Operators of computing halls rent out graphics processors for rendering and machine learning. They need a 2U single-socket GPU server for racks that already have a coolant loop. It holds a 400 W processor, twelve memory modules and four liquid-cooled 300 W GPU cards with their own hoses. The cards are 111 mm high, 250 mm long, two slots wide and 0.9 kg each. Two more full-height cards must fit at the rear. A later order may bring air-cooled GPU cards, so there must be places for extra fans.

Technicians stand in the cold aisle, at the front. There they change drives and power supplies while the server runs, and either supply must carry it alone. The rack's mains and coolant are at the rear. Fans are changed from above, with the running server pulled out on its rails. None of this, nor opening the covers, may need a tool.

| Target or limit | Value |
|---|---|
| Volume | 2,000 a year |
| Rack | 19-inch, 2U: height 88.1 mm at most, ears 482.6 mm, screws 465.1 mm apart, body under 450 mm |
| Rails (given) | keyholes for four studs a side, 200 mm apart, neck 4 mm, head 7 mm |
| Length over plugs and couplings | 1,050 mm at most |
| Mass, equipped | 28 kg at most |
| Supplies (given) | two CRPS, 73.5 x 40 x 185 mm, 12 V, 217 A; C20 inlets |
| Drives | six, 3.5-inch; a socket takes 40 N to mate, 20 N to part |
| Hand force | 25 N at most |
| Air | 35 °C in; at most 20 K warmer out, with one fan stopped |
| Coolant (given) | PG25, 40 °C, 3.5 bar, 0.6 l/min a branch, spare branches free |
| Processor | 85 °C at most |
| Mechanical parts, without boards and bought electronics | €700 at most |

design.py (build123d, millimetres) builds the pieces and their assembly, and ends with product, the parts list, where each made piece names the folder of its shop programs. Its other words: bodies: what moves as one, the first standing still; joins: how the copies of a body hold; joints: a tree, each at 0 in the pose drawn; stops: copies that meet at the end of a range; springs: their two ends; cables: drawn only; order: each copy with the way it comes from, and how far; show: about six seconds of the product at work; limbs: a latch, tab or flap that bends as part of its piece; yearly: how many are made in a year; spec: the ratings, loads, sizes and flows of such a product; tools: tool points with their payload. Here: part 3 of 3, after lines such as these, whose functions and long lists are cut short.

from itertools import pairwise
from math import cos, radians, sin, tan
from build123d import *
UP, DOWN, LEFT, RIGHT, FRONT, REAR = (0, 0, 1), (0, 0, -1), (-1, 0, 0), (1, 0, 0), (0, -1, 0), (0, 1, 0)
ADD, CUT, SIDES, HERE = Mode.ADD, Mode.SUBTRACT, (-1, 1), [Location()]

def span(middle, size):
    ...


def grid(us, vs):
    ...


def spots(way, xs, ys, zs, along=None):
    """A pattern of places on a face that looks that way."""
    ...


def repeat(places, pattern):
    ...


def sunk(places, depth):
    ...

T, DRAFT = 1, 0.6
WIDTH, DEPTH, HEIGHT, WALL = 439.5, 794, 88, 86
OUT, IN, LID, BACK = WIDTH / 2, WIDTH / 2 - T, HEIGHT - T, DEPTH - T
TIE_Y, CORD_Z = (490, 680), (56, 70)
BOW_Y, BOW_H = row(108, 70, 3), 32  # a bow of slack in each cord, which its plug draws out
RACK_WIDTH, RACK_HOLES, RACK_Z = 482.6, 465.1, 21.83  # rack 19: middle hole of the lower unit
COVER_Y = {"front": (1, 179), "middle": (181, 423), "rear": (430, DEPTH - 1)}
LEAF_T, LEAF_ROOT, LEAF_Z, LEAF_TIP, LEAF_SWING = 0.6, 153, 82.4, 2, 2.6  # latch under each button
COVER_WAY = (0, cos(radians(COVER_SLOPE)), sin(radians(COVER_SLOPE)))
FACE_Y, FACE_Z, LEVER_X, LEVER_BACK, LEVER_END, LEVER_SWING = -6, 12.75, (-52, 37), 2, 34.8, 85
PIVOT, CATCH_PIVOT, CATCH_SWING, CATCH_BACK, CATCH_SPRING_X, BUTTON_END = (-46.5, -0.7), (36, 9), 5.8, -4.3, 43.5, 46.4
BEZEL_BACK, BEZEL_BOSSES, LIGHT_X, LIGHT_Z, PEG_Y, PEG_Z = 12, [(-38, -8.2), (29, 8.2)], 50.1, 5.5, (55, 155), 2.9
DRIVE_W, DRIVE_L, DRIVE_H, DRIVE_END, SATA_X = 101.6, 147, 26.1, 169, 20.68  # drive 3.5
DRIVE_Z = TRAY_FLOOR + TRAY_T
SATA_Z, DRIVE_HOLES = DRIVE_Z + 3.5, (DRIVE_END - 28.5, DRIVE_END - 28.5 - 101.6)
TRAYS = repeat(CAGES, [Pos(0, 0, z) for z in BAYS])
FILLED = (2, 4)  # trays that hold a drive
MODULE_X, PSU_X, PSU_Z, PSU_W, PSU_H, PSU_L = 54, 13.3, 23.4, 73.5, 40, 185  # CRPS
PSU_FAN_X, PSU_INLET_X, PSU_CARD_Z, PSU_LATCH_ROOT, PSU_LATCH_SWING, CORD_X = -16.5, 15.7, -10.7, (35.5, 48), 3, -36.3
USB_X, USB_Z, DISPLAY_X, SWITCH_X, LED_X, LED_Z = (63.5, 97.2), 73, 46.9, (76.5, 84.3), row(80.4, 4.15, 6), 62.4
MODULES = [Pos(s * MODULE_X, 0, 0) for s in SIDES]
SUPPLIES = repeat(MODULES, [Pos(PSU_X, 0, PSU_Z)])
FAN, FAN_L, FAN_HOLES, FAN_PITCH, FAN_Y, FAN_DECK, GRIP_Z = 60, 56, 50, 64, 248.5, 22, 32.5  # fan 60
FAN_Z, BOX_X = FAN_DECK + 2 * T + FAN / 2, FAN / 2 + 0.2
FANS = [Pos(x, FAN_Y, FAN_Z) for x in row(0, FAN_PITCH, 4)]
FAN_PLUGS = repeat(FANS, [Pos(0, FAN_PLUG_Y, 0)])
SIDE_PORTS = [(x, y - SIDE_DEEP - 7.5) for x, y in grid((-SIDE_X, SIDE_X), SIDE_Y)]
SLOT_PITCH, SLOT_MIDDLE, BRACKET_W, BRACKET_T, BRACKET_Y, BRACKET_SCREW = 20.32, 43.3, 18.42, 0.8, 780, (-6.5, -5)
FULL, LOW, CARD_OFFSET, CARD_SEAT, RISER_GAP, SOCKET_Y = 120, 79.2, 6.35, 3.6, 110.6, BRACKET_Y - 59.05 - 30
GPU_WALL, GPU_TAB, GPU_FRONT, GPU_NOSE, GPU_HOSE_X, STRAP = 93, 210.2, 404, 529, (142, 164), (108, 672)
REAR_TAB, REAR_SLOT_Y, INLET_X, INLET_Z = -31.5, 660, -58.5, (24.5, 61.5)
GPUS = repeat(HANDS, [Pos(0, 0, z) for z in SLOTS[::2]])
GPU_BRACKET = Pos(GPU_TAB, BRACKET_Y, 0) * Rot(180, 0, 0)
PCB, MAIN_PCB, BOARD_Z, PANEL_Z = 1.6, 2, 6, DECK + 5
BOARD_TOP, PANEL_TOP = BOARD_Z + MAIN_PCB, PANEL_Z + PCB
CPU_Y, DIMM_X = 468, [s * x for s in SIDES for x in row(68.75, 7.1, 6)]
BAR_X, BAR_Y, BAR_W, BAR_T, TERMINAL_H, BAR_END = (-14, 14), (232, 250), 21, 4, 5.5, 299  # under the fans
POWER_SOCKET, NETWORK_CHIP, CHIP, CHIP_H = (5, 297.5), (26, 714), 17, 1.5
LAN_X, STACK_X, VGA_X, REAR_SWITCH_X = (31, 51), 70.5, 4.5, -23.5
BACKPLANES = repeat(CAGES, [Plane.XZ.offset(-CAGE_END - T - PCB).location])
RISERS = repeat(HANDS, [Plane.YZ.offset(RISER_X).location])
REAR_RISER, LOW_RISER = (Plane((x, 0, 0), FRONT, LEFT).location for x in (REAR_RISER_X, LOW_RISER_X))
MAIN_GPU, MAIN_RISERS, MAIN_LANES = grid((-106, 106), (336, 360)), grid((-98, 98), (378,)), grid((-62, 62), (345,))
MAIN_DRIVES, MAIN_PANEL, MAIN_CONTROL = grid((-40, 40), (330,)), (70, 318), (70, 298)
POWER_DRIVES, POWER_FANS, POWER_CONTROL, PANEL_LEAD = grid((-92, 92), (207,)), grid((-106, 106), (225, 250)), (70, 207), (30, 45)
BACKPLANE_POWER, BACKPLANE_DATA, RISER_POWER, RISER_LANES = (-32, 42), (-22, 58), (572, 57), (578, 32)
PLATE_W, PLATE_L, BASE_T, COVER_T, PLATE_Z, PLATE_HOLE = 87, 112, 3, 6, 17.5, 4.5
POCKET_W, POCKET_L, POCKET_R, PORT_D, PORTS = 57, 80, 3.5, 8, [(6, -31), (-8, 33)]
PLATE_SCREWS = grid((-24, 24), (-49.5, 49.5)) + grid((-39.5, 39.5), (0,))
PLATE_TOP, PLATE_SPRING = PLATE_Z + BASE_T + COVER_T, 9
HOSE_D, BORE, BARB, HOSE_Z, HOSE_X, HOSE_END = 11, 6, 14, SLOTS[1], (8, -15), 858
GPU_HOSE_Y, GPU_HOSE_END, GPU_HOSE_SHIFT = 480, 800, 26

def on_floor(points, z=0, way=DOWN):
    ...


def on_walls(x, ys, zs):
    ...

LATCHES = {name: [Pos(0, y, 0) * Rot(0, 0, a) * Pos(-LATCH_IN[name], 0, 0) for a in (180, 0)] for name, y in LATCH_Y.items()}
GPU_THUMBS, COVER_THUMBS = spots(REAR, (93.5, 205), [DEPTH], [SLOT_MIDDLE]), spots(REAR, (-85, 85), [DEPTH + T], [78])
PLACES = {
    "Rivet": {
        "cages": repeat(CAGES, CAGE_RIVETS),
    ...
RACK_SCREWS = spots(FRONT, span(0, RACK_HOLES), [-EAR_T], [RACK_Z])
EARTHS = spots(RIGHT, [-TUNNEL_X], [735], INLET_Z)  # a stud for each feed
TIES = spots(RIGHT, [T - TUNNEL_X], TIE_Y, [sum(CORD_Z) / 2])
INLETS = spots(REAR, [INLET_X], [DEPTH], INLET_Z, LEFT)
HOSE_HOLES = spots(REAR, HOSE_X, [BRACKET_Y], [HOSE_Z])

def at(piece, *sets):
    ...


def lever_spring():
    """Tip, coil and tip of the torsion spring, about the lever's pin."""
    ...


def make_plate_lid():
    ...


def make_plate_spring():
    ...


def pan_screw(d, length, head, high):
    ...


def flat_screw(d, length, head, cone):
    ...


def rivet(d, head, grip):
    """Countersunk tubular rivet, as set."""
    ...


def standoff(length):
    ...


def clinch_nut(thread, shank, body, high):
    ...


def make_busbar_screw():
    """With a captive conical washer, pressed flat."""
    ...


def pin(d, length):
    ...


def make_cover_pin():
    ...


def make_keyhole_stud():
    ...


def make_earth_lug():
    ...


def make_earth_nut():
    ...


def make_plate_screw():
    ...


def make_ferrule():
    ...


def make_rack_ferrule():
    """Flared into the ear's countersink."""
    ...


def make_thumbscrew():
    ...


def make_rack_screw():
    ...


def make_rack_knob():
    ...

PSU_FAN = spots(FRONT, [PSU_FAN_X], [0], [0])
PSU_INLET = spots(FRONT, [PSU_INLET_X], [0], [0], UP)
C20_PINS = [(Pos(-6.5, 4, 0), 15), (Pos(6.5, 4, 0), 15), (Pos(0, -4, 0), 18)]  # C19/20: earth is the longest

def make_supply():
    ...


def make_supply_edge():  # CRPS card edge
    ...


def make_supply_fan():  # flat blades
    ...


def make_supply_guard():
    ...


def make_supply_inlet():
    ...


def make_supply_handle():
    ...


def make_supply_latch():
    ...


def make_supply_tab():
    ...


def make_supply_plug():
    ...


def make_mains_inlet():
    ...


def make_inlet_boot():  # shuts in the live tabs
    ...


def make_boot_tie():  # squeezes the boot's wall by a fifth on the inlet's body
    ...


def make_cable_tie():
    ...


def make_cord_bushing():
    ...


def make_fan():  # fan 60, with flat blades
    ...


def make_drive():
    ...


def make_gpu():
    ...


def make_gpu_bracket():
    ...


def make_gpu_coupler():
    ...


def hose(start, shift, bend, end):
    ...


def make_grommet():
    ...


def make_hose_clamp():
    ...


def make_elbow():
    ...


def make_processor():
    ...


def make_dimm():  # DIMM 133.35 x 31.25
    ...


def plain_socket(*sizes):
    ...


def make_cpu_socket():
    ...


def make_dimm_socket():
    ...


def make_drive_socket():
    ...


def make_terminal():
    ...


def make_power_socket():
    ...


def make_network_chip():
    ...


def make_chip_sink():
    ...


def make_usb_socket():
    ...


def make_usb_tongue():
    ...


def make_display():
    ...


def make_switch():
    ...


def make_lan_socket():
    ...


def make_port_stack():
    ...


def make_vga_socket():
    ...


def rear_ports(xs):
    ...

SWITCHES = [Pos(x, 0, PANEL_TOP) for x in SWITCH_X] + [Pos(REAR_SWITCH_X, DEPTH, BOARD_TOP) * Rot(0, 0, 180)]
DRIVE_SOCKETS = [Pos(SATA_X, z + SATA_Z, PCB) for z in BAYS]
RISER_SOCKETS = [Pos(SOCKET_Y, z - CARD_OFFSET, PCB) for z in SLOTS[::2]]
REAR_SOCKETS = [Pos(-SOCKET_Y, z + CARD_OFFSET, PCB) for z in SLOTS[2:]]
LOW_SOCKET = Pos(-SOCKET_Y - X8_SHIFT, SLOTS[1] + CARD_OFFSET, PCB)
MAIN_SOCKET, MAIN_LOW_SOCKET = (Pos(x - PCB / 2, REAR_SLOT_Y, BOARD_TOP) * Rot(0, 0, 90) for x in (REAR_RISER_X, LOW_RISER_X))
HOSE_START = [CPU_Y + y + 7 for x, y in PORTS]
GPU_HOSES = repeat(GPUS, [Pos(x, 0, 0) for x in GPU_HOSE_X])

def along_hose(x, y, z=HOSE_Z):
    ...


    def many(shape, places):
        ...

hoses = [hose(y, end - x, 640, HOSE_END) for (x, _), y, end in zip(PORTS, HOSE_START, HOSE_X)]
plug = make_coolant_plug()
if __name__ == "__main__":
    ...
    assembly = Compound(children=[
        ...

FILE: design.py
        Pos(0, CPU_Y, PLATE_Z + BASE_T) * make_plate_lid(),  # Cold plate lid-1
        *many(make_plate_spring(), sunk(at("Plate screw"), PLATE_SPRING)),  # Plate spring
        *many(make_elbow(), [Pos(x, CPU_Y + y, PLATE_TOP) for x, y in PORTS]),  # Elbow
        Pos(PORTS[0][0], 0, HOSE_Z) * hoses[0],  # Feed hose-1

        Pos(PORTS[1][0], 0, HOSE_Z) * hoses[1],  # Return hose-1
        *many(make_hose_clamp(), [along_hose(x, y + 6) for (x, _), y in zip(PORTS, HOSE_START)] + [along_hose(x, HOSE_END - 6) for x in HOSE_X]),  # Hose clamp
        *many(plug, [along_hose(x, HOSE_END) for x in HOSE_X]),  # Coolant plug
        *many(make_grommet(), HOSE_HOLES),  # Grommet
        *many(make_supply(), SUPPLIES),  # Supply
        *many(make_supply_edge(), SUPPLIES),  # Supply board
        *many(make_supply_fan(), repeat(SUPPLIES, PSU_FAN)),  # Supply rotor
        *many(make_supply_guard(), repeat(SUPPLIES, PSU_FAN)),  # Supply guard
        *many(make_supply_inlet(), repeat(SUPPLIES, PSU_INLET)),  # Supply inlet
        *many(make_supply_handle(), SUPPLIES),  # Supply handle
        *many(make_supply_latch(), SUPPLIES),  # Supply latch
        *many(make_supply_tab(), SUPPLIES),  # Supply tab
        *many(make_supply_plug(), repeat(SUPPLIES, PSU_INLET)),  # Cord plug

        *many(make_cord_bushing(), repeat(MODULES, spots(FRONT, [CORD_X], [0], [PSU_Z]))),  # Cord bushing
        *many(make_mains_inlet(), INLETS),  # Mains inlet
        *many(make_inlet_boot(), INLETS),  # Inlet boot
        *many(make_boot_tie(), INLETS),  # Boot tie
        *many(make_cable_tie(), TIES),  # Cable tie
        *many(make_fan(), FANS),  # Fan
        *many(make_drive(), [TRAYS[i] for i in FILLED]),  # Drive
        *many(make_gpu(), GPUS),  # GPU card
        *many(make_gpu_bracket(), repeat(GPUS, [GPU_BRACKET])),  # GPU bracket
        *many(make_gpu_coupler(), GPU_HOSES),  # GPU coupler
        *many(hose(GPU_HOSE_Y, GPU_HOSE_SHIFT, 630, GPU_HOSE_END), repeat(GPU_HOSES, [Pos(-GPU_HOSE_SHIFT, 0, SLOT_PITCH)])),  # GPU hose
        *many(plug, repeat(GPU_HOSES, [along_hose(0, GPU_HOSE_END, SLOT_PITCH)])),  # GPU plug
        Pos(0, CPU_Y, 0) * make_processor(),  # Processor-1
        *many(make_dimm(), [Pos(x, CPU_Y, BOARD_TOP) for x in DIMM_X]),  # Memory module
        Pos(0, CPU_Y, BOARD_TOP) * make_cpu_socket(),  # Processor socket-1
        *many(make_dimm_socket(), [Pos(x, CPU_Y, BOARD_TOP) for x in DIMM_X]),  # Memory socket
        *many(plain_socket(89, 7.4, 11.2, (84.6, 1.75), 11.2 - CARD_SEAT), repeat(RISERS, RISER_SOCKETS) + repeat([REAR_RISER], REAR_SOCKETS) + [MAIN_SOCKET]),  # Card socket
        *many(plain_socket(56, 7.4, 11.2, (51.6, 1.75), 11.2 - CARD_SEAT), [LOW_RISER * LOW_SOCKET, MAIN_LOW_SOCKET]),  # Short card socket
        *many(plain_socket(70, 2 * (PSU_Z + PSU_CARD_Z - BOARD_TOP), 14, (64.6, 2), 11.5, 1.4), repeat(SUPPLIES, spots(FRONT, [0], [PSU_L + 14], [PSU_CARD_Z]))),  # Supply socket
        *many(plain_socket(12, 12, 9, (8.5, 8.5), 6.5, 1.3), sunk(FAN_PLUGS, FAN_Z - BOARD_TOP)),  # Fan socket
        *many(make_drive_socket(), repeat(BACKPLANES, DRIVE_SOCKETS)),  # Drive socket
        *many(make_terminal(), spots(UP, BAR_X, BAR_Y, [BOARD_TOP])),  # Terminal
        Pos(0, 0, BOARD_TOP) * make_power_socket(),  # Power socket-1
        Pos(*NETWORK_CHIP, BOARD_TOP) * make_network_chip(),  # Network chip-1
        Pos(*NETWORK_CHIP, BOARD_TOP + CHIP_H) * make_chip_sink(),  # Chip sink-1

        *many(make_usb_socket(), [Pos(x, 0, PANEL_TOP) for x in USB_X]),  # USB socket
        *many(make_usb_tongue(), [Pos(x, 0, z) for x, z in grid(USB_X, span(USB_Z, 8))]),  # USB tongue
        Pos(DISPLAY_X, 0, PANEL_TOP) * make_display(),  # Display-1
        *many(make_switch(), SWITCHES),  # Switch
        *many(pin(4.7, (-4, 0.4)), repeat(SWITCHES, spots(FRONT, [0], [0], [3.6]))),  # Switch cap
        *many(make_lan_socket(), rear_ports(LAN_X)),  # Network socket
        *many(make_port_stack(), rear_ports([STACK_X])),  # Port stack
        *many(make_vga_socket(), rear_ports([VGA_X])),  # VGA socket
        *many(make_rack_ferrule(), RACK_SCREWS),  # Rack ferrule
        *many(make_rack_screw(), RACK_SCREWS),  # Rack screw
        *many(make_rack_knob(), RACK_SCREWS),  # Rack knob
        *many(make_ferrule(), at("Thumbscrew")),  # Ferrule
        *many(make_thumbscrew(), at("Thumbscrew")),  # Thumbscrew
        *many(rivet(3, 5.5, 2 * T), at("Rivet")),  # Rivet
        *many(rivet(3, 5.5, 3 * T), at("Long rivet")),  # Long rivet
        *many(rivet(2, 3.6, T + LEAF_T), at("Leaf rivet")),  # Leaf rivet
        *many(pan_screw(4.8, 6.5, 7, 0.8), at("Fan screw")),  # Fan screw
        *many(make_cover_pin(), at("Cover pin")),  # Cover pin
        *many(standoff(BOARD_Z), at("Standoff")),  # Standoff
        *many(standoff(FAN_DECK), at("Tall standoff")),  # Tall standoff
        *many(standoff(5), at("Short standoff")),  # Short standoff
        *many(pan_screw(3, 5, 5.6, 2.4), at("Screw")),  # Screw
        *many(pan_screw(3, 4, 5.6, 2.4), at("Bracket screw")),  # Bracket screw
        *many(pan_screw(3, 4, 5.7, 1.65), at("Face screw")),  # Face screw
        *many(pan_screw(4, 5, 7.6, 2.2), at("Ear screw")),  # Ear screw
        *many(clinch_nut(4, 5.4, 7.9, 2), at("Ear nut")),  # Ear nut
        *many(clinch_nut(3, 4.2, 6.3, 1.5), at("Stiffener nut")),  # Stiffener nut
        *many(make_busbar_screw(), at("Busbar screw")),  # Busbar screw
        *many(pan_screw(2.2, 6.5, 4.2, 1.8), at("Bezel screw")),  # Bezel screw
        *many(pan_screw(3.5, 4, 5.4, 1.4), at("Drive screw")),  # Drive screw
        *many(flat_screw(3, 4, 5.5, 120), at("Flat screw")),  # Flat screw
        *many(flat_screw(3, 3, 5.5, 120), at("Corner screw")),  # Corner screw
        *many(pan_screw(3, 12, 5.6, 2.4), at("Support screw")),  # Support screw
        *many(flat_screw(3, 8, 5.6, 90), at("Handle screw")),  # Handle screw
        *many(make_keyhole_stud(), at("Keyhole stud")),  # Keyhole stud
        *many(pin(4, (0, 10)), EARTHS),  # Earth stud
        *many(make_earth_lug(), sunk(EARTHS, -T)),  # Earth lug
        *many(make_earth_nut(), sunk(EARTHS, -T - 0.8)),  # Earth nut
        *many(make_plate_screw(), at("Plate screw")),  # Plate screw
    ])


# ---------------------------------------------------------------- the product

def made(names, material, finish, **more):
    return {name: {"folder": name.lower().replace(" ", "_"), "material": material, "finish": finish, **more} for name in names.split(", ")}


def bought(name, finish="zinc steel", material="steel", **more):
    return {"bought": name, "finish": finish, "material": material, **more}


def thread(male, d, pitch, start, end):
    return {"male": male, "d": d, "pitch": pitch, "from": list(start), "to": list(end)}


def screw(name, d, pitch, length, start=0, finish="zinc steel"):
    return bought(name, finish, threads=[thread(True, d, pitch, (0, 0, -start), (0, 0, -length))])


def nth(piece, i=0, count=1):
    """The names in the i-th run of so many copies."""
    return [f"{piece}-{i * count + k + 1}" for k in range(count)]


def each(piece, count):
    return nth(piece, 0, count)


def kit(i, **counts):
    return [name for piece, count in counts.items() for name in nth(piece.replace("_", " "), i, count)]


def named(piece, *sets):
    keys = [key for key, places in PLACES[piece].items() for _ in places]
    return [f"{piece}-{i + 1}" for i, key in enumerate(keys) if key in (sets or keys)]


def joined(names, to, how):
    return [[name, to, how] for name in names]


def paired(names, others, how):
    return [[name, other, how] for name, other in zip(names, others)]


def point(place, *xyz):
    return [round(v, 3) for v in (place * Pos(*xyz or (0, 0, 0))).position]


def put(names, way=UP, travel=100, **more):
    return {"put": [names] if isinstance(names, str) else names, "from": list(way), "travel": travel, **more}


def led(names, *path, **more):
    return {"put": [names] if isinstance(names, str) else names, "path": [list(move) for move in path], **more}


def fasten(piece, *sets, travel=10):
    """A step for each side that these fasteners come from."""
    ways = {}
    for name, place in zip(named(piece, *sets), at(piece, *sets)):
        ways.setdefault(tuple(round(v) for v in place.z_axis.direction), []).append(name)
    return [put(names, way, travel) for way, names in ways.items()]


def group(name, steps, step):
    return [{"group": name, "steps": steps}, {**step, "put": ["@" + name]}]


def joint(name, kind, on, where, axis, reach=None, **more):
    return {"name": name, "type": kind, "on": on, "moves": name, "at": where, "axis": list(axis), **({"range": list(reach)} if reach else {}), **more}


def stop(name, value, a, b):
    return {"joint": name, "at": value, "between": [a, b]}


def cable(d, finish, *points):
    return {"d": d, "finish": finish, "through": [p if isinstance(p[0], str) else ["frame", *p] for p in points]}


ZINC, BLACK, BLUE = "zinc steel", "black plastic", "#2a7de1 plastic"
SUPPLY, CARD, USB = "CRPS power supply, 80 W loss, with its own fan, 200-240 V in, 12 V 217 A out", "liquid-cooled PCIe GPU card 300 W with hoses", "stacked USB 3 A socket"
RACK_SCREW, THUMBSCREW, SWITCH = "captive panel screw M5", "captive panel screw M3", "lit push switch 3.3 V 50 mA"
pieces = {
    **made("Pan, Drive cage, Cage hanger, Centre wall, Supply sleeve, Stiffener, Tunnel wall left, Tunnel wall right, Rear panel, Rear slot frame, Front cover, "
           "Middle cover, Rear cover, Fan cage, Fan box, Side cage, Side cage front, GPU cage left, GPU cage right, GPU frame, GPU guide left, "
           "GPU guide right, Card support, Riser cage, Riser shelf", "galvanised steel DX51D", ZINC),
    **made("Face plate, Slot panel, Control panel, Front slot frame, Ear left, Ear right", "steel DC01", "black paint"),
    **made("Front blank, Slot blank, Hose blank", "steel DC01", "nickel"),
    **made("Tray pan", "steel DC01", "blackened steel"),
    **made("Handle", "mild steel S235", "chrome"),
    **made("Tray bezel, Tray lever", "PC-ABS V0", BLACK),
    **made("Tray button", "PC-ABS V0", BLUE),
    **made("Grip, Cage grip, Riser grip", "PC-ABS V0", "#e6e84a plastic", set=True),
    **made("Cage strap", "PA6 V0", "#e6e84a plastic", set=True, flexible=True),
    **made("Latch button", "ABS", "chrome", set=True),
    **made("Light pipe", "PC", "clear", set=True),
    **made("Lever spring, Button spring, Plate spring", "spring steel", "steel"),
    **made("Latch leaf", "stainless spring steel 301", "stainless steel", flexible=True),
    **made("Main board, Power board, Panel board, Backplane, GPU riser, Rear riser, Low riser", "FR4", "#2b2622 plastic"),
    **made("Cold plate base, Cold plate lid", "copper", "copper"),
    **made("Busbar", "copper", "tin"),
    "Elbow": bought("brazing elbow with 6 mm barb", "copper", "copper"),
    **{name: bought(f"coolant hose {BORE} x {HOSE_D}, 14 bar", "black rubber", "rubber EPDM") for name in ("Feed hose", "Return hose")},
    "Hose clamp": bought("ear clamp 11", "stainless steel", "stainless steel 304"),
    "Coolant plug": bought("UQD02 dripless plug with barb, Cv 0.25", "stainless steel", "stainless steel 304"),
    "Supply": bought(SUPPLY, grams=950),
    **{name: bought(SUPPLY, BLACK, "PBT-GF30 V0") for name in ("Supply rotor", "Supply inlet", "Supply handle")},
    "Supply board": bought(SUPPLY, "gold", "FR4"),
    "Supply guard": bought(SUPPLY, "chrome"),
    "Supply latch": bought(SUPPLY, "stainless steel", "stainless spring steel 301", flexible=True),
    "Supply tab": bought(SUPPLY, BLUE, "PC-ABS V0"),
    "Cord plug": bought("angled C19 cord plug 250 V 16 A", BLACK, "PVC"),
    "Cord bushing": bought("snap-in cord bushing 10", BLACK, "PA6 V0"),  # the cord slides in it as its plug is pulled; the cable ties hold the cord
    "Mains inlet": bought("snap-in C20 inlet 250 V 16 A", BLACK, "PA6 V0"),
    "Inlet boot": bought("insulating boot for a C20 inlet", "black rubber", "TPE"),
    "Boot tie": bought("cable tie 3.6 x 150", BLACK, "PA6", flexible=True),
    "Cable tie": bought("cable tie 4.8 x 120", BLACK, "PA6", flexible=True),
    "Grommet": bought("rubber grommet 11 x 14 x 0.8", "black rubber", "rubber EPDM"),
    "Fan": bought("fan 60 x 56 12 V 30 W 65 CFM 1100 Pa, plug float 1", BLACK, "PBT-GF30 V0", grams=190),
    "Drive": bought("drive 3.5 SATA 9 W", "aluminium", "aluminium", grams=650, threads=[
        thread(False, 3.5, 0.794, point(spot), point(spot, 0, 0, -5)) for spot in on_walls(DRIVE_W / 2, DRIVE_HOLES, [DRIVE_Z + 6.35])]),
    "GPU card": bought(CARD, "#2e3033 paint", "aluminium", grams=900, prop=True),
    "GPU bracket": bought(CARD, "nickel", prop=True),
    **{name: bought(CARD, "stainless steel", "stainless steel 304", prop=True) for name in ("GPU coupler", "GPU plug")},
    "GPU hose": bought(CARD, "black rubber", "rubber EPDM", prop=True),
    "Processor": bought("processor 400 W", "nickel", "copper", grams=120, prop=True),
    "Memory module": bought("DDR5 DIMM 8 W", "#14202e plastic", "FR4", grams=22, prop=True),
    "Processor socket": bought("LGA socket with bolster frame", grams=160, threads=[
        thread(False, 3, 0.5, point(spot), point(spot, 0, 0, -6)) for spot in on_floor(PLATE_SCREWS, PLATE_Z - 0.5 - BOARD_TOP, UP)]),
    "Memory socket": bought("DDR5 DIMM socket with latches", "#1f4f8f plastic", "PA6-GF30 V0"),
    **{name: bought(kind, BLACK, "PA6-GF30 V0") for name, kind in (
        ("Card socket", "PCIe x16 socket"), ("Short card socket", "PCIe x8 socket"), ("Fan port", "panel-mount blind-mate fan socket 4 pin"),
        ("Power socket", "right-angle power socket for two busbars, 250 A"), ("Supply socket", "CRPS card-edge socket 2 x 25"), ("Fan socket", "blind-mate fan socket 4 pin"),
        ("Drive socket", "SAS and SATA backplane socket"), ("Switch", SWITCH))},
    "Switch cap": bought(SWITCH, "white plastic", "PC"),
    "Terminal": bought("board power terminal M4 180 A", "tin", "brass", threads=[thread(False, 4, 0.7, (0, 0, TERMINAL_H), (0, 0, 0))]),
    "Network chip": bought("two-port network controller 1.8 W", BLACK, "FR4", grams=1),
    "Chip sink": bought("heat sink 17 x 17 x 8 with thermal tape", "aluminium", "aluminium"),
    "USB socket": bought(USB, "nickel", grams=6),
    "USB tongue": bought(USB, "#1565d8 plastic", "PBT-GF30 V0"),
    "Display": bought("two-digit LED display 2 V 20 mA", "grey plastic", "PC"),
    "Network socket": bought("RJ45 jack with magnetics", "nickel", grams=6),
    "Port stack": bought("RJ45 jack over two USB 3 A sockets", "nickel", grams=14),
    "VGA socket": bought("VGA socket", "#2440b0 plastic", "PBT-GF30 V0"),
    "Rack ferrule": bought(RACK_SCREW, set=True),
    "Rack screw": bought(RACK_SCREW, "chrome"),
    "Rack knob": bought(RACK_SCREW, BLUE, "aluminium"),
    "Ferrule": bought(THUMBSCREW),
    "Thumbscrew": screw(THUMBSCREW, 3, 0.5, 4.3, 0.6, BLUE),
    "Earth stud": {"bought": "STUD M4x10"},
    "Earth lug": bought("toothed ring terminal M4", "tin", "copper"),
    "Earth nut": {"bought": "ISO4032 M4"},
    "Tray pin": bought("knurled hinge pin 2 x 24", "steel"),
    "Rivet": bought("countersunk tubular rivet 3 x 4", set=True),
    "Long rivet": bought("countersunk tubular rivet 3 x 5", set=True),
    "Leaf rivet": bought("countersunk tubular rivet 2 x 3", set=True),
    "Fan screw": screw("wafer-head fan screw 4.8 x 6.5", 4.8, -1.6, 6.5),
    "Cover pin": bought("countersunk shoulder rivet 4 x 2", set=True),
    "Keyhole stud": bought("riveted keyhole stud 4, head 7", set=True),
    **{name: {"bought": f"STANDOFF M3x{length}"} for name, length in (("Standoff", BOARD_Z), ("Tall standoff", FAN_DECK), ("Short standoff", 5))},
    "Screw": {"bought": "ISO7045 M3x5"},
    "Bracket screw": {"bought": "ISO7045 M3x4"},
    "Face screw": screw("low-head cross screw M3 x 4", 3, 0.5, 4, finish="blackened steel"),
    "Ear screw": {"bought": "ISO7380 M4x5", "finish": "blackened steel"},
    "Ear nut": {"bought": "CLINCH M4"},
    "Stiffener nut": {"bought": "CLINCH M3"},
    "Busbar screw": screw("low-head screw M4 x 10 with captive conical washer", 4, 0.7, 9),
    "Bezel screw": {"bought": "TAPPING 2.2x6.5"},
    "Drive screw": screw("wafer-head screw 6-32 x 4", 3.5, 0.794, 4),
    "Flat screw": screw("120 degree countersunk screw M3 x 4", 3, 0.5, 4, 0.8),
    "Corner screw": screw("120 degree countersunk screw M3 x 3", 3, 0.5, 3, 0.8),
    "Support screw": {"bought": "ISO7045 M3x12"},
    "Handle screw": screw("countersunk cross screw M3 x 8", 3, 0.5, 8, 1.3),
    "Plate screw": screw("shoulder screw M3, 4.2 x 18.5", 3, 0.5, 22.5, 18.5),
}
bodies, joints, stops, springs, limbs, joins, cables = {"frame": []}, [], [], [], [], [], []

order = [put("Pan-1"), put(named("Standoff"), DOWN, 10), put(named("Tall standoff"), DOWN, 25), *fasten("Ear nut"), *fasten("Keyhole stud", "rails")]
joins += joined(named("Standoff") + named("Tall standoff") + named("Ear nut"), "Pan-1", "press") + joined(named("Keyhole stud", "rails"), "Pan-1", "stake")
order += [put(each("Supply sleeve", 2)), put("Centre wall-1"), put(each("Side cage", 4)), put(each("Fan port", 4)), *fasten("Screw", "ports"), put(each("Side cage front", 4)),
          *group("left tunnel", [put("Tunnel wall left-1"), put(each("Earth stud", 2), LEFT, 15)], put("")),
          *group("right tunnel", [put("Tunnel wall right-1"), *fasten("Keyhole stud", "hooks")], put("")), *fasten("Rivet", "sleeves", "centre", "side cages", "tunnels")]
joins += joined(each("Earth stud", 2), "Tunnel wall left-1", "press") + joined(named("Keyhole stud", "hooks"), "Tunnel wall right-1", "stake")
order += group("rear", [put("Rear panel-1"), *[put(kit(i, Ferrule=1, Thumbscrew=1), REAR, 10) for i in range(4)]], put(""))
order += fasten("Rivet", "rear floor", "rear walls")
joins += joined(each("Ferrule", 4), "Rear panel-1", "press")
for i, side in enumerate(SIDES):
    order += group(f"cage {i + 1}", [put(nth("Backplane", i)), put(nth("Drive socket", i, 3), FRONT, 10), put(nth("Drive cage", i), FRONT, 20),
                                     *fasten("Screw", f"cage {side}"), put(nth("Cage hanger", i), (-side, 0, 0), 20), *fasten("Rivet", f"hanger {side}")], led("", (-1.2 * side, 0, 0), (0, 0, 100)))
    joins += joined(nth("Drive socket", i, 3), f"Backplane-{i + 1}", "solder")
order += fasten("Rivet", "cages")
order.append(put("Slot panel-1"))
order += group("control", [put("Control panel-1"), put(named("Short standoff", "panel"), DOWN, 10)], put(""))
order += [*fasten("Rivet", "panels"), *fasten("Long rivet")]
order += group("slot", [put("Front slot frame-1"), put("Front blank-1", RIGHT, 85), *fasten("Bracket screw", "front")], led("", (0, 1, 0), (0, 0, 50)))
order += fasten("Bracket screw", "front frame")
joins += joined(named("Short standoff", "panel"), "Control panel-1", "press") + joined(named("Stiffener nut"), "Stiffener-1", "press")

for name, sockets, way, screws in (
        ("Panel board-1", [kit(0, USB_socket=1, USB_tongue=2), kit(1, USB_socket=1, USB_tongue=2), ["Display-1"], *[kit(i, Switch=1, Switch_cap=1) for i in (0, 1)]], ((0, 6, 0), (0, 0, 50)), "panel"),
        ("Main board-1", [["Processor socket-1"], each("Memory socket", 12), ["Card socket-7", "Short card socket-2", "Power socket-1", "Network chip-1"],
                          [*each("Network socket", 2), "Port stack-1", "VGA socket-1"], kit(2, Switch=1, Switch_cap=1)], ((0, -7, 0), (1, 0, 1.4), (0, -81, 0), (0, 0, 100)), "main"),
        ("Power board-1", [each("Supply socket", 2) + each("Fan socket", 4) + each("Terminal", 4)], ((0, 0, 100),), "power")):
    order += group(screws, [put(name), *[put(names, UP, 35) for names in sockets]], led("", *way)) + fasten("Screw", screws, travel=90)
    joins += joined([n for n in sum(sockets, []) if "tongue" not in n and "cap" not in n], name, "solder")
joins.append(["Chip sink-1", "Network chip-1", "glue"])  # acrylic thermal tape
order += [put("Chip sink-1"), led(each("Busbar", 2), (0, -15, 0), (0, 0, 100)), *fasten("Busbar screw"), put("Fan cage-1"), *fasten("Screw", "fans")]
order += group("stiffener", [put("Stiffener-1"), *fasten("Stiffener nut")], put("")) + fasten("Flat screw", "stiffener", "roof")
for i, place in enumerate(SWITCHES):
    bodies[f"switch {i + 1}"] = nth("Switch cap", i)
    joints.append(joint(f"switch {i + 1}", "slide", "frame", point(place, 0, 0, 3.6), place.y_axis.direction, (0, 0.3)))

# Mains, face plates and ears
order += [put(each("Mains inlet", 2), REAR, 40), put(each("Inlet boot", 2), FRONT, 22), put(each("Earth lug", 2), RIGHT, 12), put(each("Earth nut", 2), RIGHT, 12),
          {"put": each("Boot tie", 2) + each("Cable tie", 2), "in_place": "tied"},
          put(each("Face plate", 2), FRONT, 10), *fasten("Face screw"), put(each("Cord bushing", 2), FRONT, 15)]
joins += joined(each("Mains inlet", 2), "Rear panel-1", "snap") + paired(each("Cord bushing", 2), each("Face plate", 2), "snap")
joins += paired(each("Inlet boot", 2), each("Mains inlet", 2), "press") + paired(each("Boot tie", 2), each("Inlet boot", 2), "clamp")
joins += joined(each("Cable tie", 2), "Tunnel wall left-1", "tie")
for i, (side, name) in enumerate(zip(SIDES, ("Ear left-1", "Ear right-1"))):
    order += group(f"ear {i + 1}", [put(name), put(nth("Handle", i), FRONT, 10), *fasten("Handle screw", side),
                                    put(kit(i, Rack_ferrule=1, Rack_screw=1, Rack_knob=1), FRONT, 20)], put("", (side, 0, 0), 20))
    joins += [[f"Rack ferrule-{i + 1}", name, "stake"], [f"Rack knob-{i + 1}", f"Rack screw-{i + 1}", "press"]]
    bodies[f"rack screw {i + 1}"] = kit(i, Rack_screw=1, Rack_knob=1)
    joints.append(joint(f"rack screw {i + 1}", "hinge", "frame", point(RACK_SCREWS[i]), REAR))  # in use it screws into the rack's nut
order += fasten("Ear screw")

# The rear riser cage carries its slots, and lifts out after four screws; it has no joint
slots = group("slots", [put("Rear slot frame-1"), put(["Hose blank-1", *each("Slot blank", 2)], LEFT, 125), *fasten("Bracket screw", "rear"),
                        put(each("Grommet", 2), FRONT, 15)], put("", DOWN))
shelf = group("shelf", [put("Riser shelf-1"), put(named("Short standoff", "low"), RIGHT, 10), put("Low riser-1", LEFT, 20), put("Short card socket-1", LEFT, 20),
                        *fasten("Screw", "low")], put("", LEFT, 50))
order += group("riser", [put("Riser cage-1"), put(named("Short standoff", "rear"), RIGHT, 15), put("Riser grip-1", UP, 10), led("Rear riser-1", (0, 0, -1.5), (-30, 0, 0)),
                         put(nth("Card socket", 2, 2), LEFT, 20), *fasten("Screw", "rear"), *shelf, *fasten("Rivet", "shelf"), *slots, *fasten("Flat screw", "riser")], put(""))
order += fasten("Bracket screw", "rear frame")
joins += joined(named("Short standoff", "rear"), "Riser cage-1", "press") + joined(named("Short standoff", "low"), "Riser shelf-1", "press")
joins += joined(nth("Card socket", 2, 2), "Rear riser-1", "solder") + [["Short card socket-1", "Low riser-1", "solder"], ["Riser grip-1", "Riser cage-1", "stake"]]
joins += joined(each("Grommet", 2), "Hose blank-1", "snap")

# Processor, cold plate, hoses and memory
order.append(put("Processor-1"))
order += group("cold plate", [put("Cold plate base-1"), put("Cold plate lid-1", UP, 10), put(each("Elbow", 2), UP, 10)], put(""))
order += [put(each("Plate spring", 6)), *fasten("Plate screw", travel=30), put(each("Hose clamp", 2), REAR, 15),
          {"put": ["Feed hose-1", "Return hose-1"], "in_place": "threaded"}, put(nth("Hose clamp", 1, 2), REAR, 20), put(each("Coolant plug", 2), REAR, 20),
          put(each("Memory module", 12))]
joins += joined(["Cold plate base-1", *each("Elbow", 2)], "Cold plate lid-1", "braze")
joins.append(["Cold plate base-1", "Processor-1", "rests"])  # six springs press it on with 440 N, through a film of paste
for i, name in enumerate(("Feed hose-1", "Return hose-1")):
    joins += joined([f"Elbow-{i + 1}", f"Coolant plug-{i + 1}"], name, "press") + joined([f"Hose clamp-{i + 1}", f"Hose clamp-{i + 3}"], name, "crimp")
joins += paired(each("Memory module", 12), each("Memory socket", 12), "snap")

# GPU cages: each lifts out after its leads and three thumbscrews; they have no joints
for i, (side, hand) in enumerate(zip(SIDES, ("left", "right"))):
    name, key, outward, cage, guide = f"gpu {i + 1}", f"gpu {side}", (side, 0, 0), f"GPU cage {hand}-1", f"GPU guide {hand}-1"
    cards = [step for k in (2 * i, 2 * i + 1) for step in group(
        f"card {k + 1}", [put(kit(k, GPU_card=1, GPU_bracket=1, GPU_coupler=2, GPU_hose=2, GPU_plug=2)), put(nth("Card support", k), UP, 20), *fasten("Support screw", k, travel=15)],
        led("", (side * 22, 0, 0), (0, -48.5, 0), (side * 110, 0, 0)))]
    steps = [put(cage), put(named("Short standoff", key), (-side, 0, 0), 10), put(nth("Cage strap", i), DOWN, 10), put(nth("Cage grip", i), DOWN, 10), put(nth("GPU frame", i), DOWN),
             put(guide, DOWN), *fasten("Rivet", key), *fasten("Corner screw", key), put(kit(4 + i, Ferrule=1, Thumbscrew=1), UP, 10),
             put(nth("GPU riser", i), outward, 130), put(nth("Card socket", i, 2), outward, 130), *fasten("Screw", key), *cards, *fasten("Bracket screw", key)]
    order += group(name, steps, put("", aside={n: [0, 3.6, 0] for n in named("Thumbscrew", key)}))
    joins += joined(named("Short standoff", key), cage, "press") + joined(nth("Card socket", i, 2), f"GPU riser-{i + 1}", "solder")
    joins.append([f"Cage strap-{i + 1}", cage, "stake"])  # its staked pegs slide in their slots
    joins += [[f"Cage grip-{i + 1}", cage, "stake"], [f"Ferrule-{5 + i}", guide, "press"]]

# Fans
COVER_OFF, UNDONE = 260, 7 * 360  # seven turns free a cover screw, which stays in its ferrule
FREED = {"front": {"latch 1": LEAF_SWING, "latch 2": LEAF_SWING}, "middle": {"latch 3": LEAF_SWING, "latch 4": LEAF_SWING},
         "rear": {"cover screw 1": UNDONE, "cover screw 2": UNDONE}}
AFTER = {**FREED, "rear": {**FREED["middle"], "middle cover": 2 * COVER_OFF, **FREED["rear"]}}
for i, place in enumerate(FANS):
    name, grips = f"fan {i + 1}", nth("Grip", i, 2)
    order += group(name, [put(nth("Fan box", i)), put(nth("Fan", i)), *fasten("Fan screw", i), led(grips[0], (-3, 0, 0), (0, 0, 20)), led(grips[1], (3, 0, 0), (0, 0, 20))], put(""))
    bodies[name] = kit(i, Fan_box=1, Fan=1, Grip=2, Fan_screw=4)
    joins += joined(grips, f"Fan box-{i + 1}", "stake")
    joints.append(joint(name, "slide", "frame", point(place), UP, (0, 90), comes_out=True, holds_by="hand", after={**FREED["middle"], "middle cover": COVER_OFF}))
    stops.append(stop(name, 0, f"Fan box-{i + 1}", "Fan cage-1"))

for i, place in enumerate(TRAYS):
    n = i + 1
    tray, lever, button = f"tray {n}", f"lever {n}", f"button {n}"
    pan, bezel, pins = f"Tray pan-{n}", f"Tray bezel-{n}", nth("Tray pin", i, 2)
    drive = [put(nth("Drive", FILLED.index(i)), UP, 30), *fasten("Drive screw", i)] if i in FILLED else []
    steps = [put(pan), led(nth("Light pipe", i), (-1.4, 0, 0), (0, 0, 30)), put(bezel, FRONT, 25), *fasten("Bezel screw", i), put(nth("Button spring", i), FRONT, 25),
             put(nth("Tray button", i), FRONT, 25), put(nth("Lever spring", i), FRONT, 20),
             put(nth("Tray lever", i), FRONT, 15, aside={f"Tray button-{n}": [1.2, 0, 0]}), put(pins, UP, 30), *drive]
    order += group(tray, steps, put("", FRONT, 190))
    bodies[lever], bodies[button] = [f"Tray lever-{n}", pins[0]], [f"Tray button-{n}"]
    bodies[tray] = [name for step in steps for name in step["put"] if name not in bodies[lever] + bodies[button]]
    joins += [[pins[0], f"Tray lever-{n}", "press"], [pins[1], bezel, "press"], [f"Light pipe-{n}", pan, "stake"]]
    joints += [joint(tray, "slide", "frame", point(place), FRONT, (0, 190), comes_out=True, after={button: CATCH_SWING, lever: LEVER_SWING}),
               joint(lever, "hinge", tray, point(place, *PIVOT), DOWN, (0, LEVER_SWING), after={button: CATCH_SWING}, holds_by=[f"Tray button-{n}", f"Tray lever-{n}"]),
               joint(button, "hinge", tray, point(place, *CATCH_PIVOT), UP, (0, CATCH_SWING))]
    stops += [stop(tray, 0, pan, f"Drive cage-{i // 3 + 1}"), stop(lever, LEVER_SWING, f"Tray lever-{n}", bezel),
              stop(button, 0, f"Tray button-{n}", bezel), stop(button, CATCH_SWING, f"Tray button-{n}", bezel)]
    springs += [{"copy": f"Button spring-{n}", "from": [tray, point(place, CATCH_SPRING_X, BEZEL_BACK, 0)], "to": [button, point(place, CATCH_SPRING_X, CATCH_BACK, 0)]},
                {"copy": f"Lever spring-{n}", "from": [tray, point(place * Pos(*PIVOT), *lever_spring()[0])], "to": [lever, point(place * Pos(*PIVOT), *lever_spring()[3])]}]

# Supplies: the plug is pulled off and turned up on its cord before the latch is pressed
PLUG_OFF, PLUG_ASIDE = 22, 90
for i, place in enumerate(SUPPLIES):
    name, latch, plug = f"supply {i + 1}", f"supply latch {i + 1}", f"plug {i + 1}"
    bodies[name] = kit(i, Supply=1, Supply_board=1, Supply_rotor=1, Supply_guard=1, Supply_inlet=1, Supply_handle=1)
    bodies[latch], bodies[plug] = kit(i, Supply_latch=1, Supply_tab=1), nth("Cord plug", i)
    order += [put(bodies[name] + bodies[latch], FRONT, 210), put(bodies[plug], FRONT, 25)]
    pulled = {f"{plug}.slide": PLUG_OFF}
    away = {**pulled, f"{plug}.turn": PLUG_ASIDE}
    joints += [joint(plug, "turn-slide", "frame", point(MODULES[i], CORD_X, 0, PSU_Z), FRONT, range={"slide": [0, PLUG_OFF], "turn": [0, PLUG_ASIDE]}, after=pulled,
                     comes_out=True, holds_by=[f"Cord plug-{i + 1}", f"Supply inlet-{i + 1}"]),
               joint(name, "slide", "frame", point(place), FRONT, (0, 210), comes_out=True, after={**away, latch: PSU_LATCH_SWING}),
               joint(latch, "hinge", name, point(place, *PSU_LATCH_ROOT), DOWN, (0, PSU_LATCH_SWING), flexes=f"Supply latch-{i + 1}", after=away)]
    stops.append(stop(name, 0, f"Supply-{i + 1}", f"Supply socket-{i + 1}"))

# Covers: shut, their pins and latches or thumbscrews hold them; the hand holds them only once these are undone
for i, name in ((0, "front"), (2, "rear"), (1, "middle")):
    body, lid = f"{name} cover", f"{name.capitalize()} cover-1"
    steps = [put(lid), *fasten("Cover pin", name)]
    joins += joined(named("Cover pin", name), lid, "stake")
    if name in LATCHES:
        steps += [put(nth("Latch leaf", i, 2), DOWN, 15), *fasten("Leaf rivet", name), put(nth("Latch button", i, 2), UP, 10)]
        joins += paired(nth("Latch button", i, 2), nth("Latch leaf", i, 2), "stake")
        limbs += [{"name": f"latch {k}", "of": f"Latch leaf-{k}", "box": [[LEAF_ROOT, -12, 80], [OUT, 12, HEIGHT]], "at": point(place, LEAF_ROOT, 0, LID), "axis": place.y_axis.direction,
                   "range": [0, LEAF_SWING], "with": [f"Latch button-{k}"]} for k, place in enumerate(LATCHES[name], 2 * i + 1)]
    bodies[body] = [n for step in steps for n in step["put"]]
    order += group(body, steps, put("", COVER_WAY, 40))
    joints.append(joint(body, "slide", "frame", [0, sum(COVER_Y[name]) / 2, HEIGHT], COVER_WAY, (0, 2 * COVER_OFF), comes_out=True, holds_by="hand", after=AFTER[name]))
    stops.append(stop(body, 0, named("Cover pin", name)[0], "Pan-1"))
for k, (thumbscrew, place) in enumerate(zip(named("Thumbscrew", "cover"), COVER_THUMBS), 1):
    ferrule = thumbscrew.replace("Thumbscrew", "Ferrule")
    order.append(put([ferrule, thumbscrew], REAR, 10))
    joins.append([ferrule, "Rear cover-1", "press"])
    bodies["rear cover"].append(ferrule)
    bodies[f"cover screw {k}"] = [thumbscrew]
    joints.append(joint(f"cover screw {k}", "screw", "rear cover", point(place), REAR, (0, UNDONE), pitch=0.5))

# Mains cords with their cores and earth leads, then the 12 V and data leads
HEADER_Z, UNDER_FANS = BOARD_TOP + 10, (BOARD_TOP + FAN_DECK) / 2
for i, (module, z) in enumerate(zip(MODULES, INLET_Z)):
    x, lane, high = module.position.X + CORD_X, -72 + 12 * i, CORD_Z[i]
    end, neck = (-84, 700, high), (INLET_X, 754, z)
    bow = [[(x, y, PSU_Z + up), REAR] for y, up in zip(BOW_Y, (0, BOW_H, 0))]
    over_bars = [[(-4, 200, 32), LEFT], [(-44, 206, 21), (-0.8, 0.4, -0.4)]] * i
    cables.append(cable(10, "black rubber", [f"plug {i + 1}", point(SUPPLIES[i], PSU_INLET_X - 39, -14, 0), LEFT], [(x, -4, PSU_Z), REAR], *bow,
                        *over_bars, [(lane, 232, UNDER_FANS), REAR], [(lane, 284, UNDER_FANS), REAR], [(-84, 395, high), REAR], [end, REAR]))
    tabs = [point(INLETS[i] * place, 0, 0, -29.5) for place, _ in C20_PINS]
    cables += [cable(3, finish, [end, REAR], [neck, REAR], [tab, REAR]) for tab, finish in zip(tabs, ("#b5482a plastic", "#2f8fd0 plastic", "#a8c02c plastic"))]
    cables.append(cable(3, "#a8c02c plastic", [tabs[2], FRONT], [neck, FRONT], [point(EARTHS[i], 13, 0, T + 0.4), LEFT]))


def lead(d, finish, header, *points):
    return cable(d, finish, [(*header, HEADER_Z), UP], *points)


for i, side in enumerate(SIDES):
    cables += [lead(5, "#d8a31a plastic", POWER_DRIVES[i], [point(BACKPLANES[i], *BACKPLANE_POWER, -9), FRONT]),
               lead(4, "#c8c8c8 plastic", MAIN_DRIVES[i], [(side * 48, 284, UNDER_FANS), FRONT], [(side * 48, 218, UNDER_FANS), FRONT],
                    [point(BACKPLANES[i], *BACKPLANE_DATA, -5), FRONT]),
               lead(5, "#c8c8c8 plastic", MAIN_LANES[i], [(side * 92, 352, 26), (side, 0, 0)], [(side * 101, 404, 36), REAR],
                    [point(RISERS[i], RISER_LANES[0] - 13, RISER_LANES[1], PCB + 3), REAR]),
               lead(4, "black rubber", MAIN_RISERS[i], [(side * 101, 404, 48), REAR], [point(RISERS[i], RISER_POWER[0] - 9, RISER_POWER[1], PCB + 4), REAR])]
    for k in (0, 1):
        n = 2 * i + k
        socket_at, (x, y) = point(GPUS[n], 198, GPU_NOSE - 7, 0), SIDE_PORTS[n]
        z = socket_at[2] + (17 if socket_at[2] < 20 else -11)
        cables.append(lead(9, "black rubber", MAIN_GPU[n], [(side * 122, MAIN_GPU[n][1] + 14, z), (side, 1, 0)], [(side * 156, GPU_FRONT, z), (side * 0.5, 1, 0)],
                           [(side * 198, 465, z), REAR], [socket_at, REAR]))
        cables.append(cable(3, "#b5482a plastic", [(POWER_FANS[n][0] + side * 7, POWER_FANS[n][1], BOARD_TOP + 1.5), (side, 0, 0)], [(side * 127, y + 6 - 18 * k, 14), (side * (1 - k), 2 * k - 1, 0)],
                            [(side * 140, y, 17), (side, 0, 0)], [(x - side * 7, y, 15), (side, 0, 0)]))
cables += [lead(5, "#c8c8c8 plastic", MAIN_PANEL, [(80, 284, UNDER_FANS), FRONT], [(80, 220, UNDER_FANS), FRONT], [(50, 180, 58), FRONT], [(PANEL_LEAD[0], 70, 79), FRONT], [(*PANEL_LEAD, PANEL_TOP + 8), DOWN]),
           lead(5, "#d9d25a plastic", MAIN_CONTROL, [(70, 280, UNDER_FANS), FRONT], [(70, 222, UNDER_FANS), FRONT], [(*POWER_CONTROL, HEADER_Z), DOWN])]

product = {
    "name": "2U single-socket GPU server", "yearly": 2000, "pieces": pieces, "bodies": bodies, "joins": joins, "joints": joints, "stops": stops,
    "springs": springs, "limbs": limbs, "cables": cables, "order": order,
    "show": [{"move": {"switch 2": 0.3}, "light": True, "seconds": 0.5}, {"move": {"switch 2": 0, "button 5": CATCH_SWING}, "seconds": 0.4},
             {"move": {"lever 5": LEVER_SWING}, "seconds": 0.6}, {"move": {"tray 5": 150, "button 5": 0}, "seconds": 1.2},
             {"move": {**FREED["middle"], **FREED["rear"]}, "seconds": 0.6}, {"move": {"middle cover": COVER_OFF, "rear cover": COVER_OFF}, "seconds": 1.5},
             {"move": {"fan 3": 75}, "seconds": 1}],
    "spec": {"size": [RACK_WIDTH, None, HEIGHT], "grams": 24000, "volts": 230, "watts": 2600, "amps": {"Busbar-1": 217, "Busbar-2": 217},
             "mates": [["Ear right-1", "rack 19 2U"], ["Tray pan-1", "drive 3.5 bay"], ["Supply sleeve-1", "CRPS bay"], ["Supply-1", "CRPS"], ["Mains inlet-1", "C20"],
                       ["Slot blank-1", "PCIe bracket"], ["Network socket-1", "RJ45 jack"], ["Fan-1", "fan 60"], ["Side cage-1", "fan 80 seat"]],
             "swap": {"pull": FRONT, "grip": "Tray lever-5", "release": "button 5", "tools": False},
             "air": {"in": FRONT, "watts": 450, "rise": 15}, "loop": {"of": "PG25", "lpm": 0.6, "bar": 3.5},
             "flows": [{"of": "PG25", "bar": 3.5, "in": [HOSE_X[0], HOSE_END + 25, HOSE_Z], "out": [HOSE_X[1], HOSE_END + 25, HOSE_Z], "bore": 4}]},
}
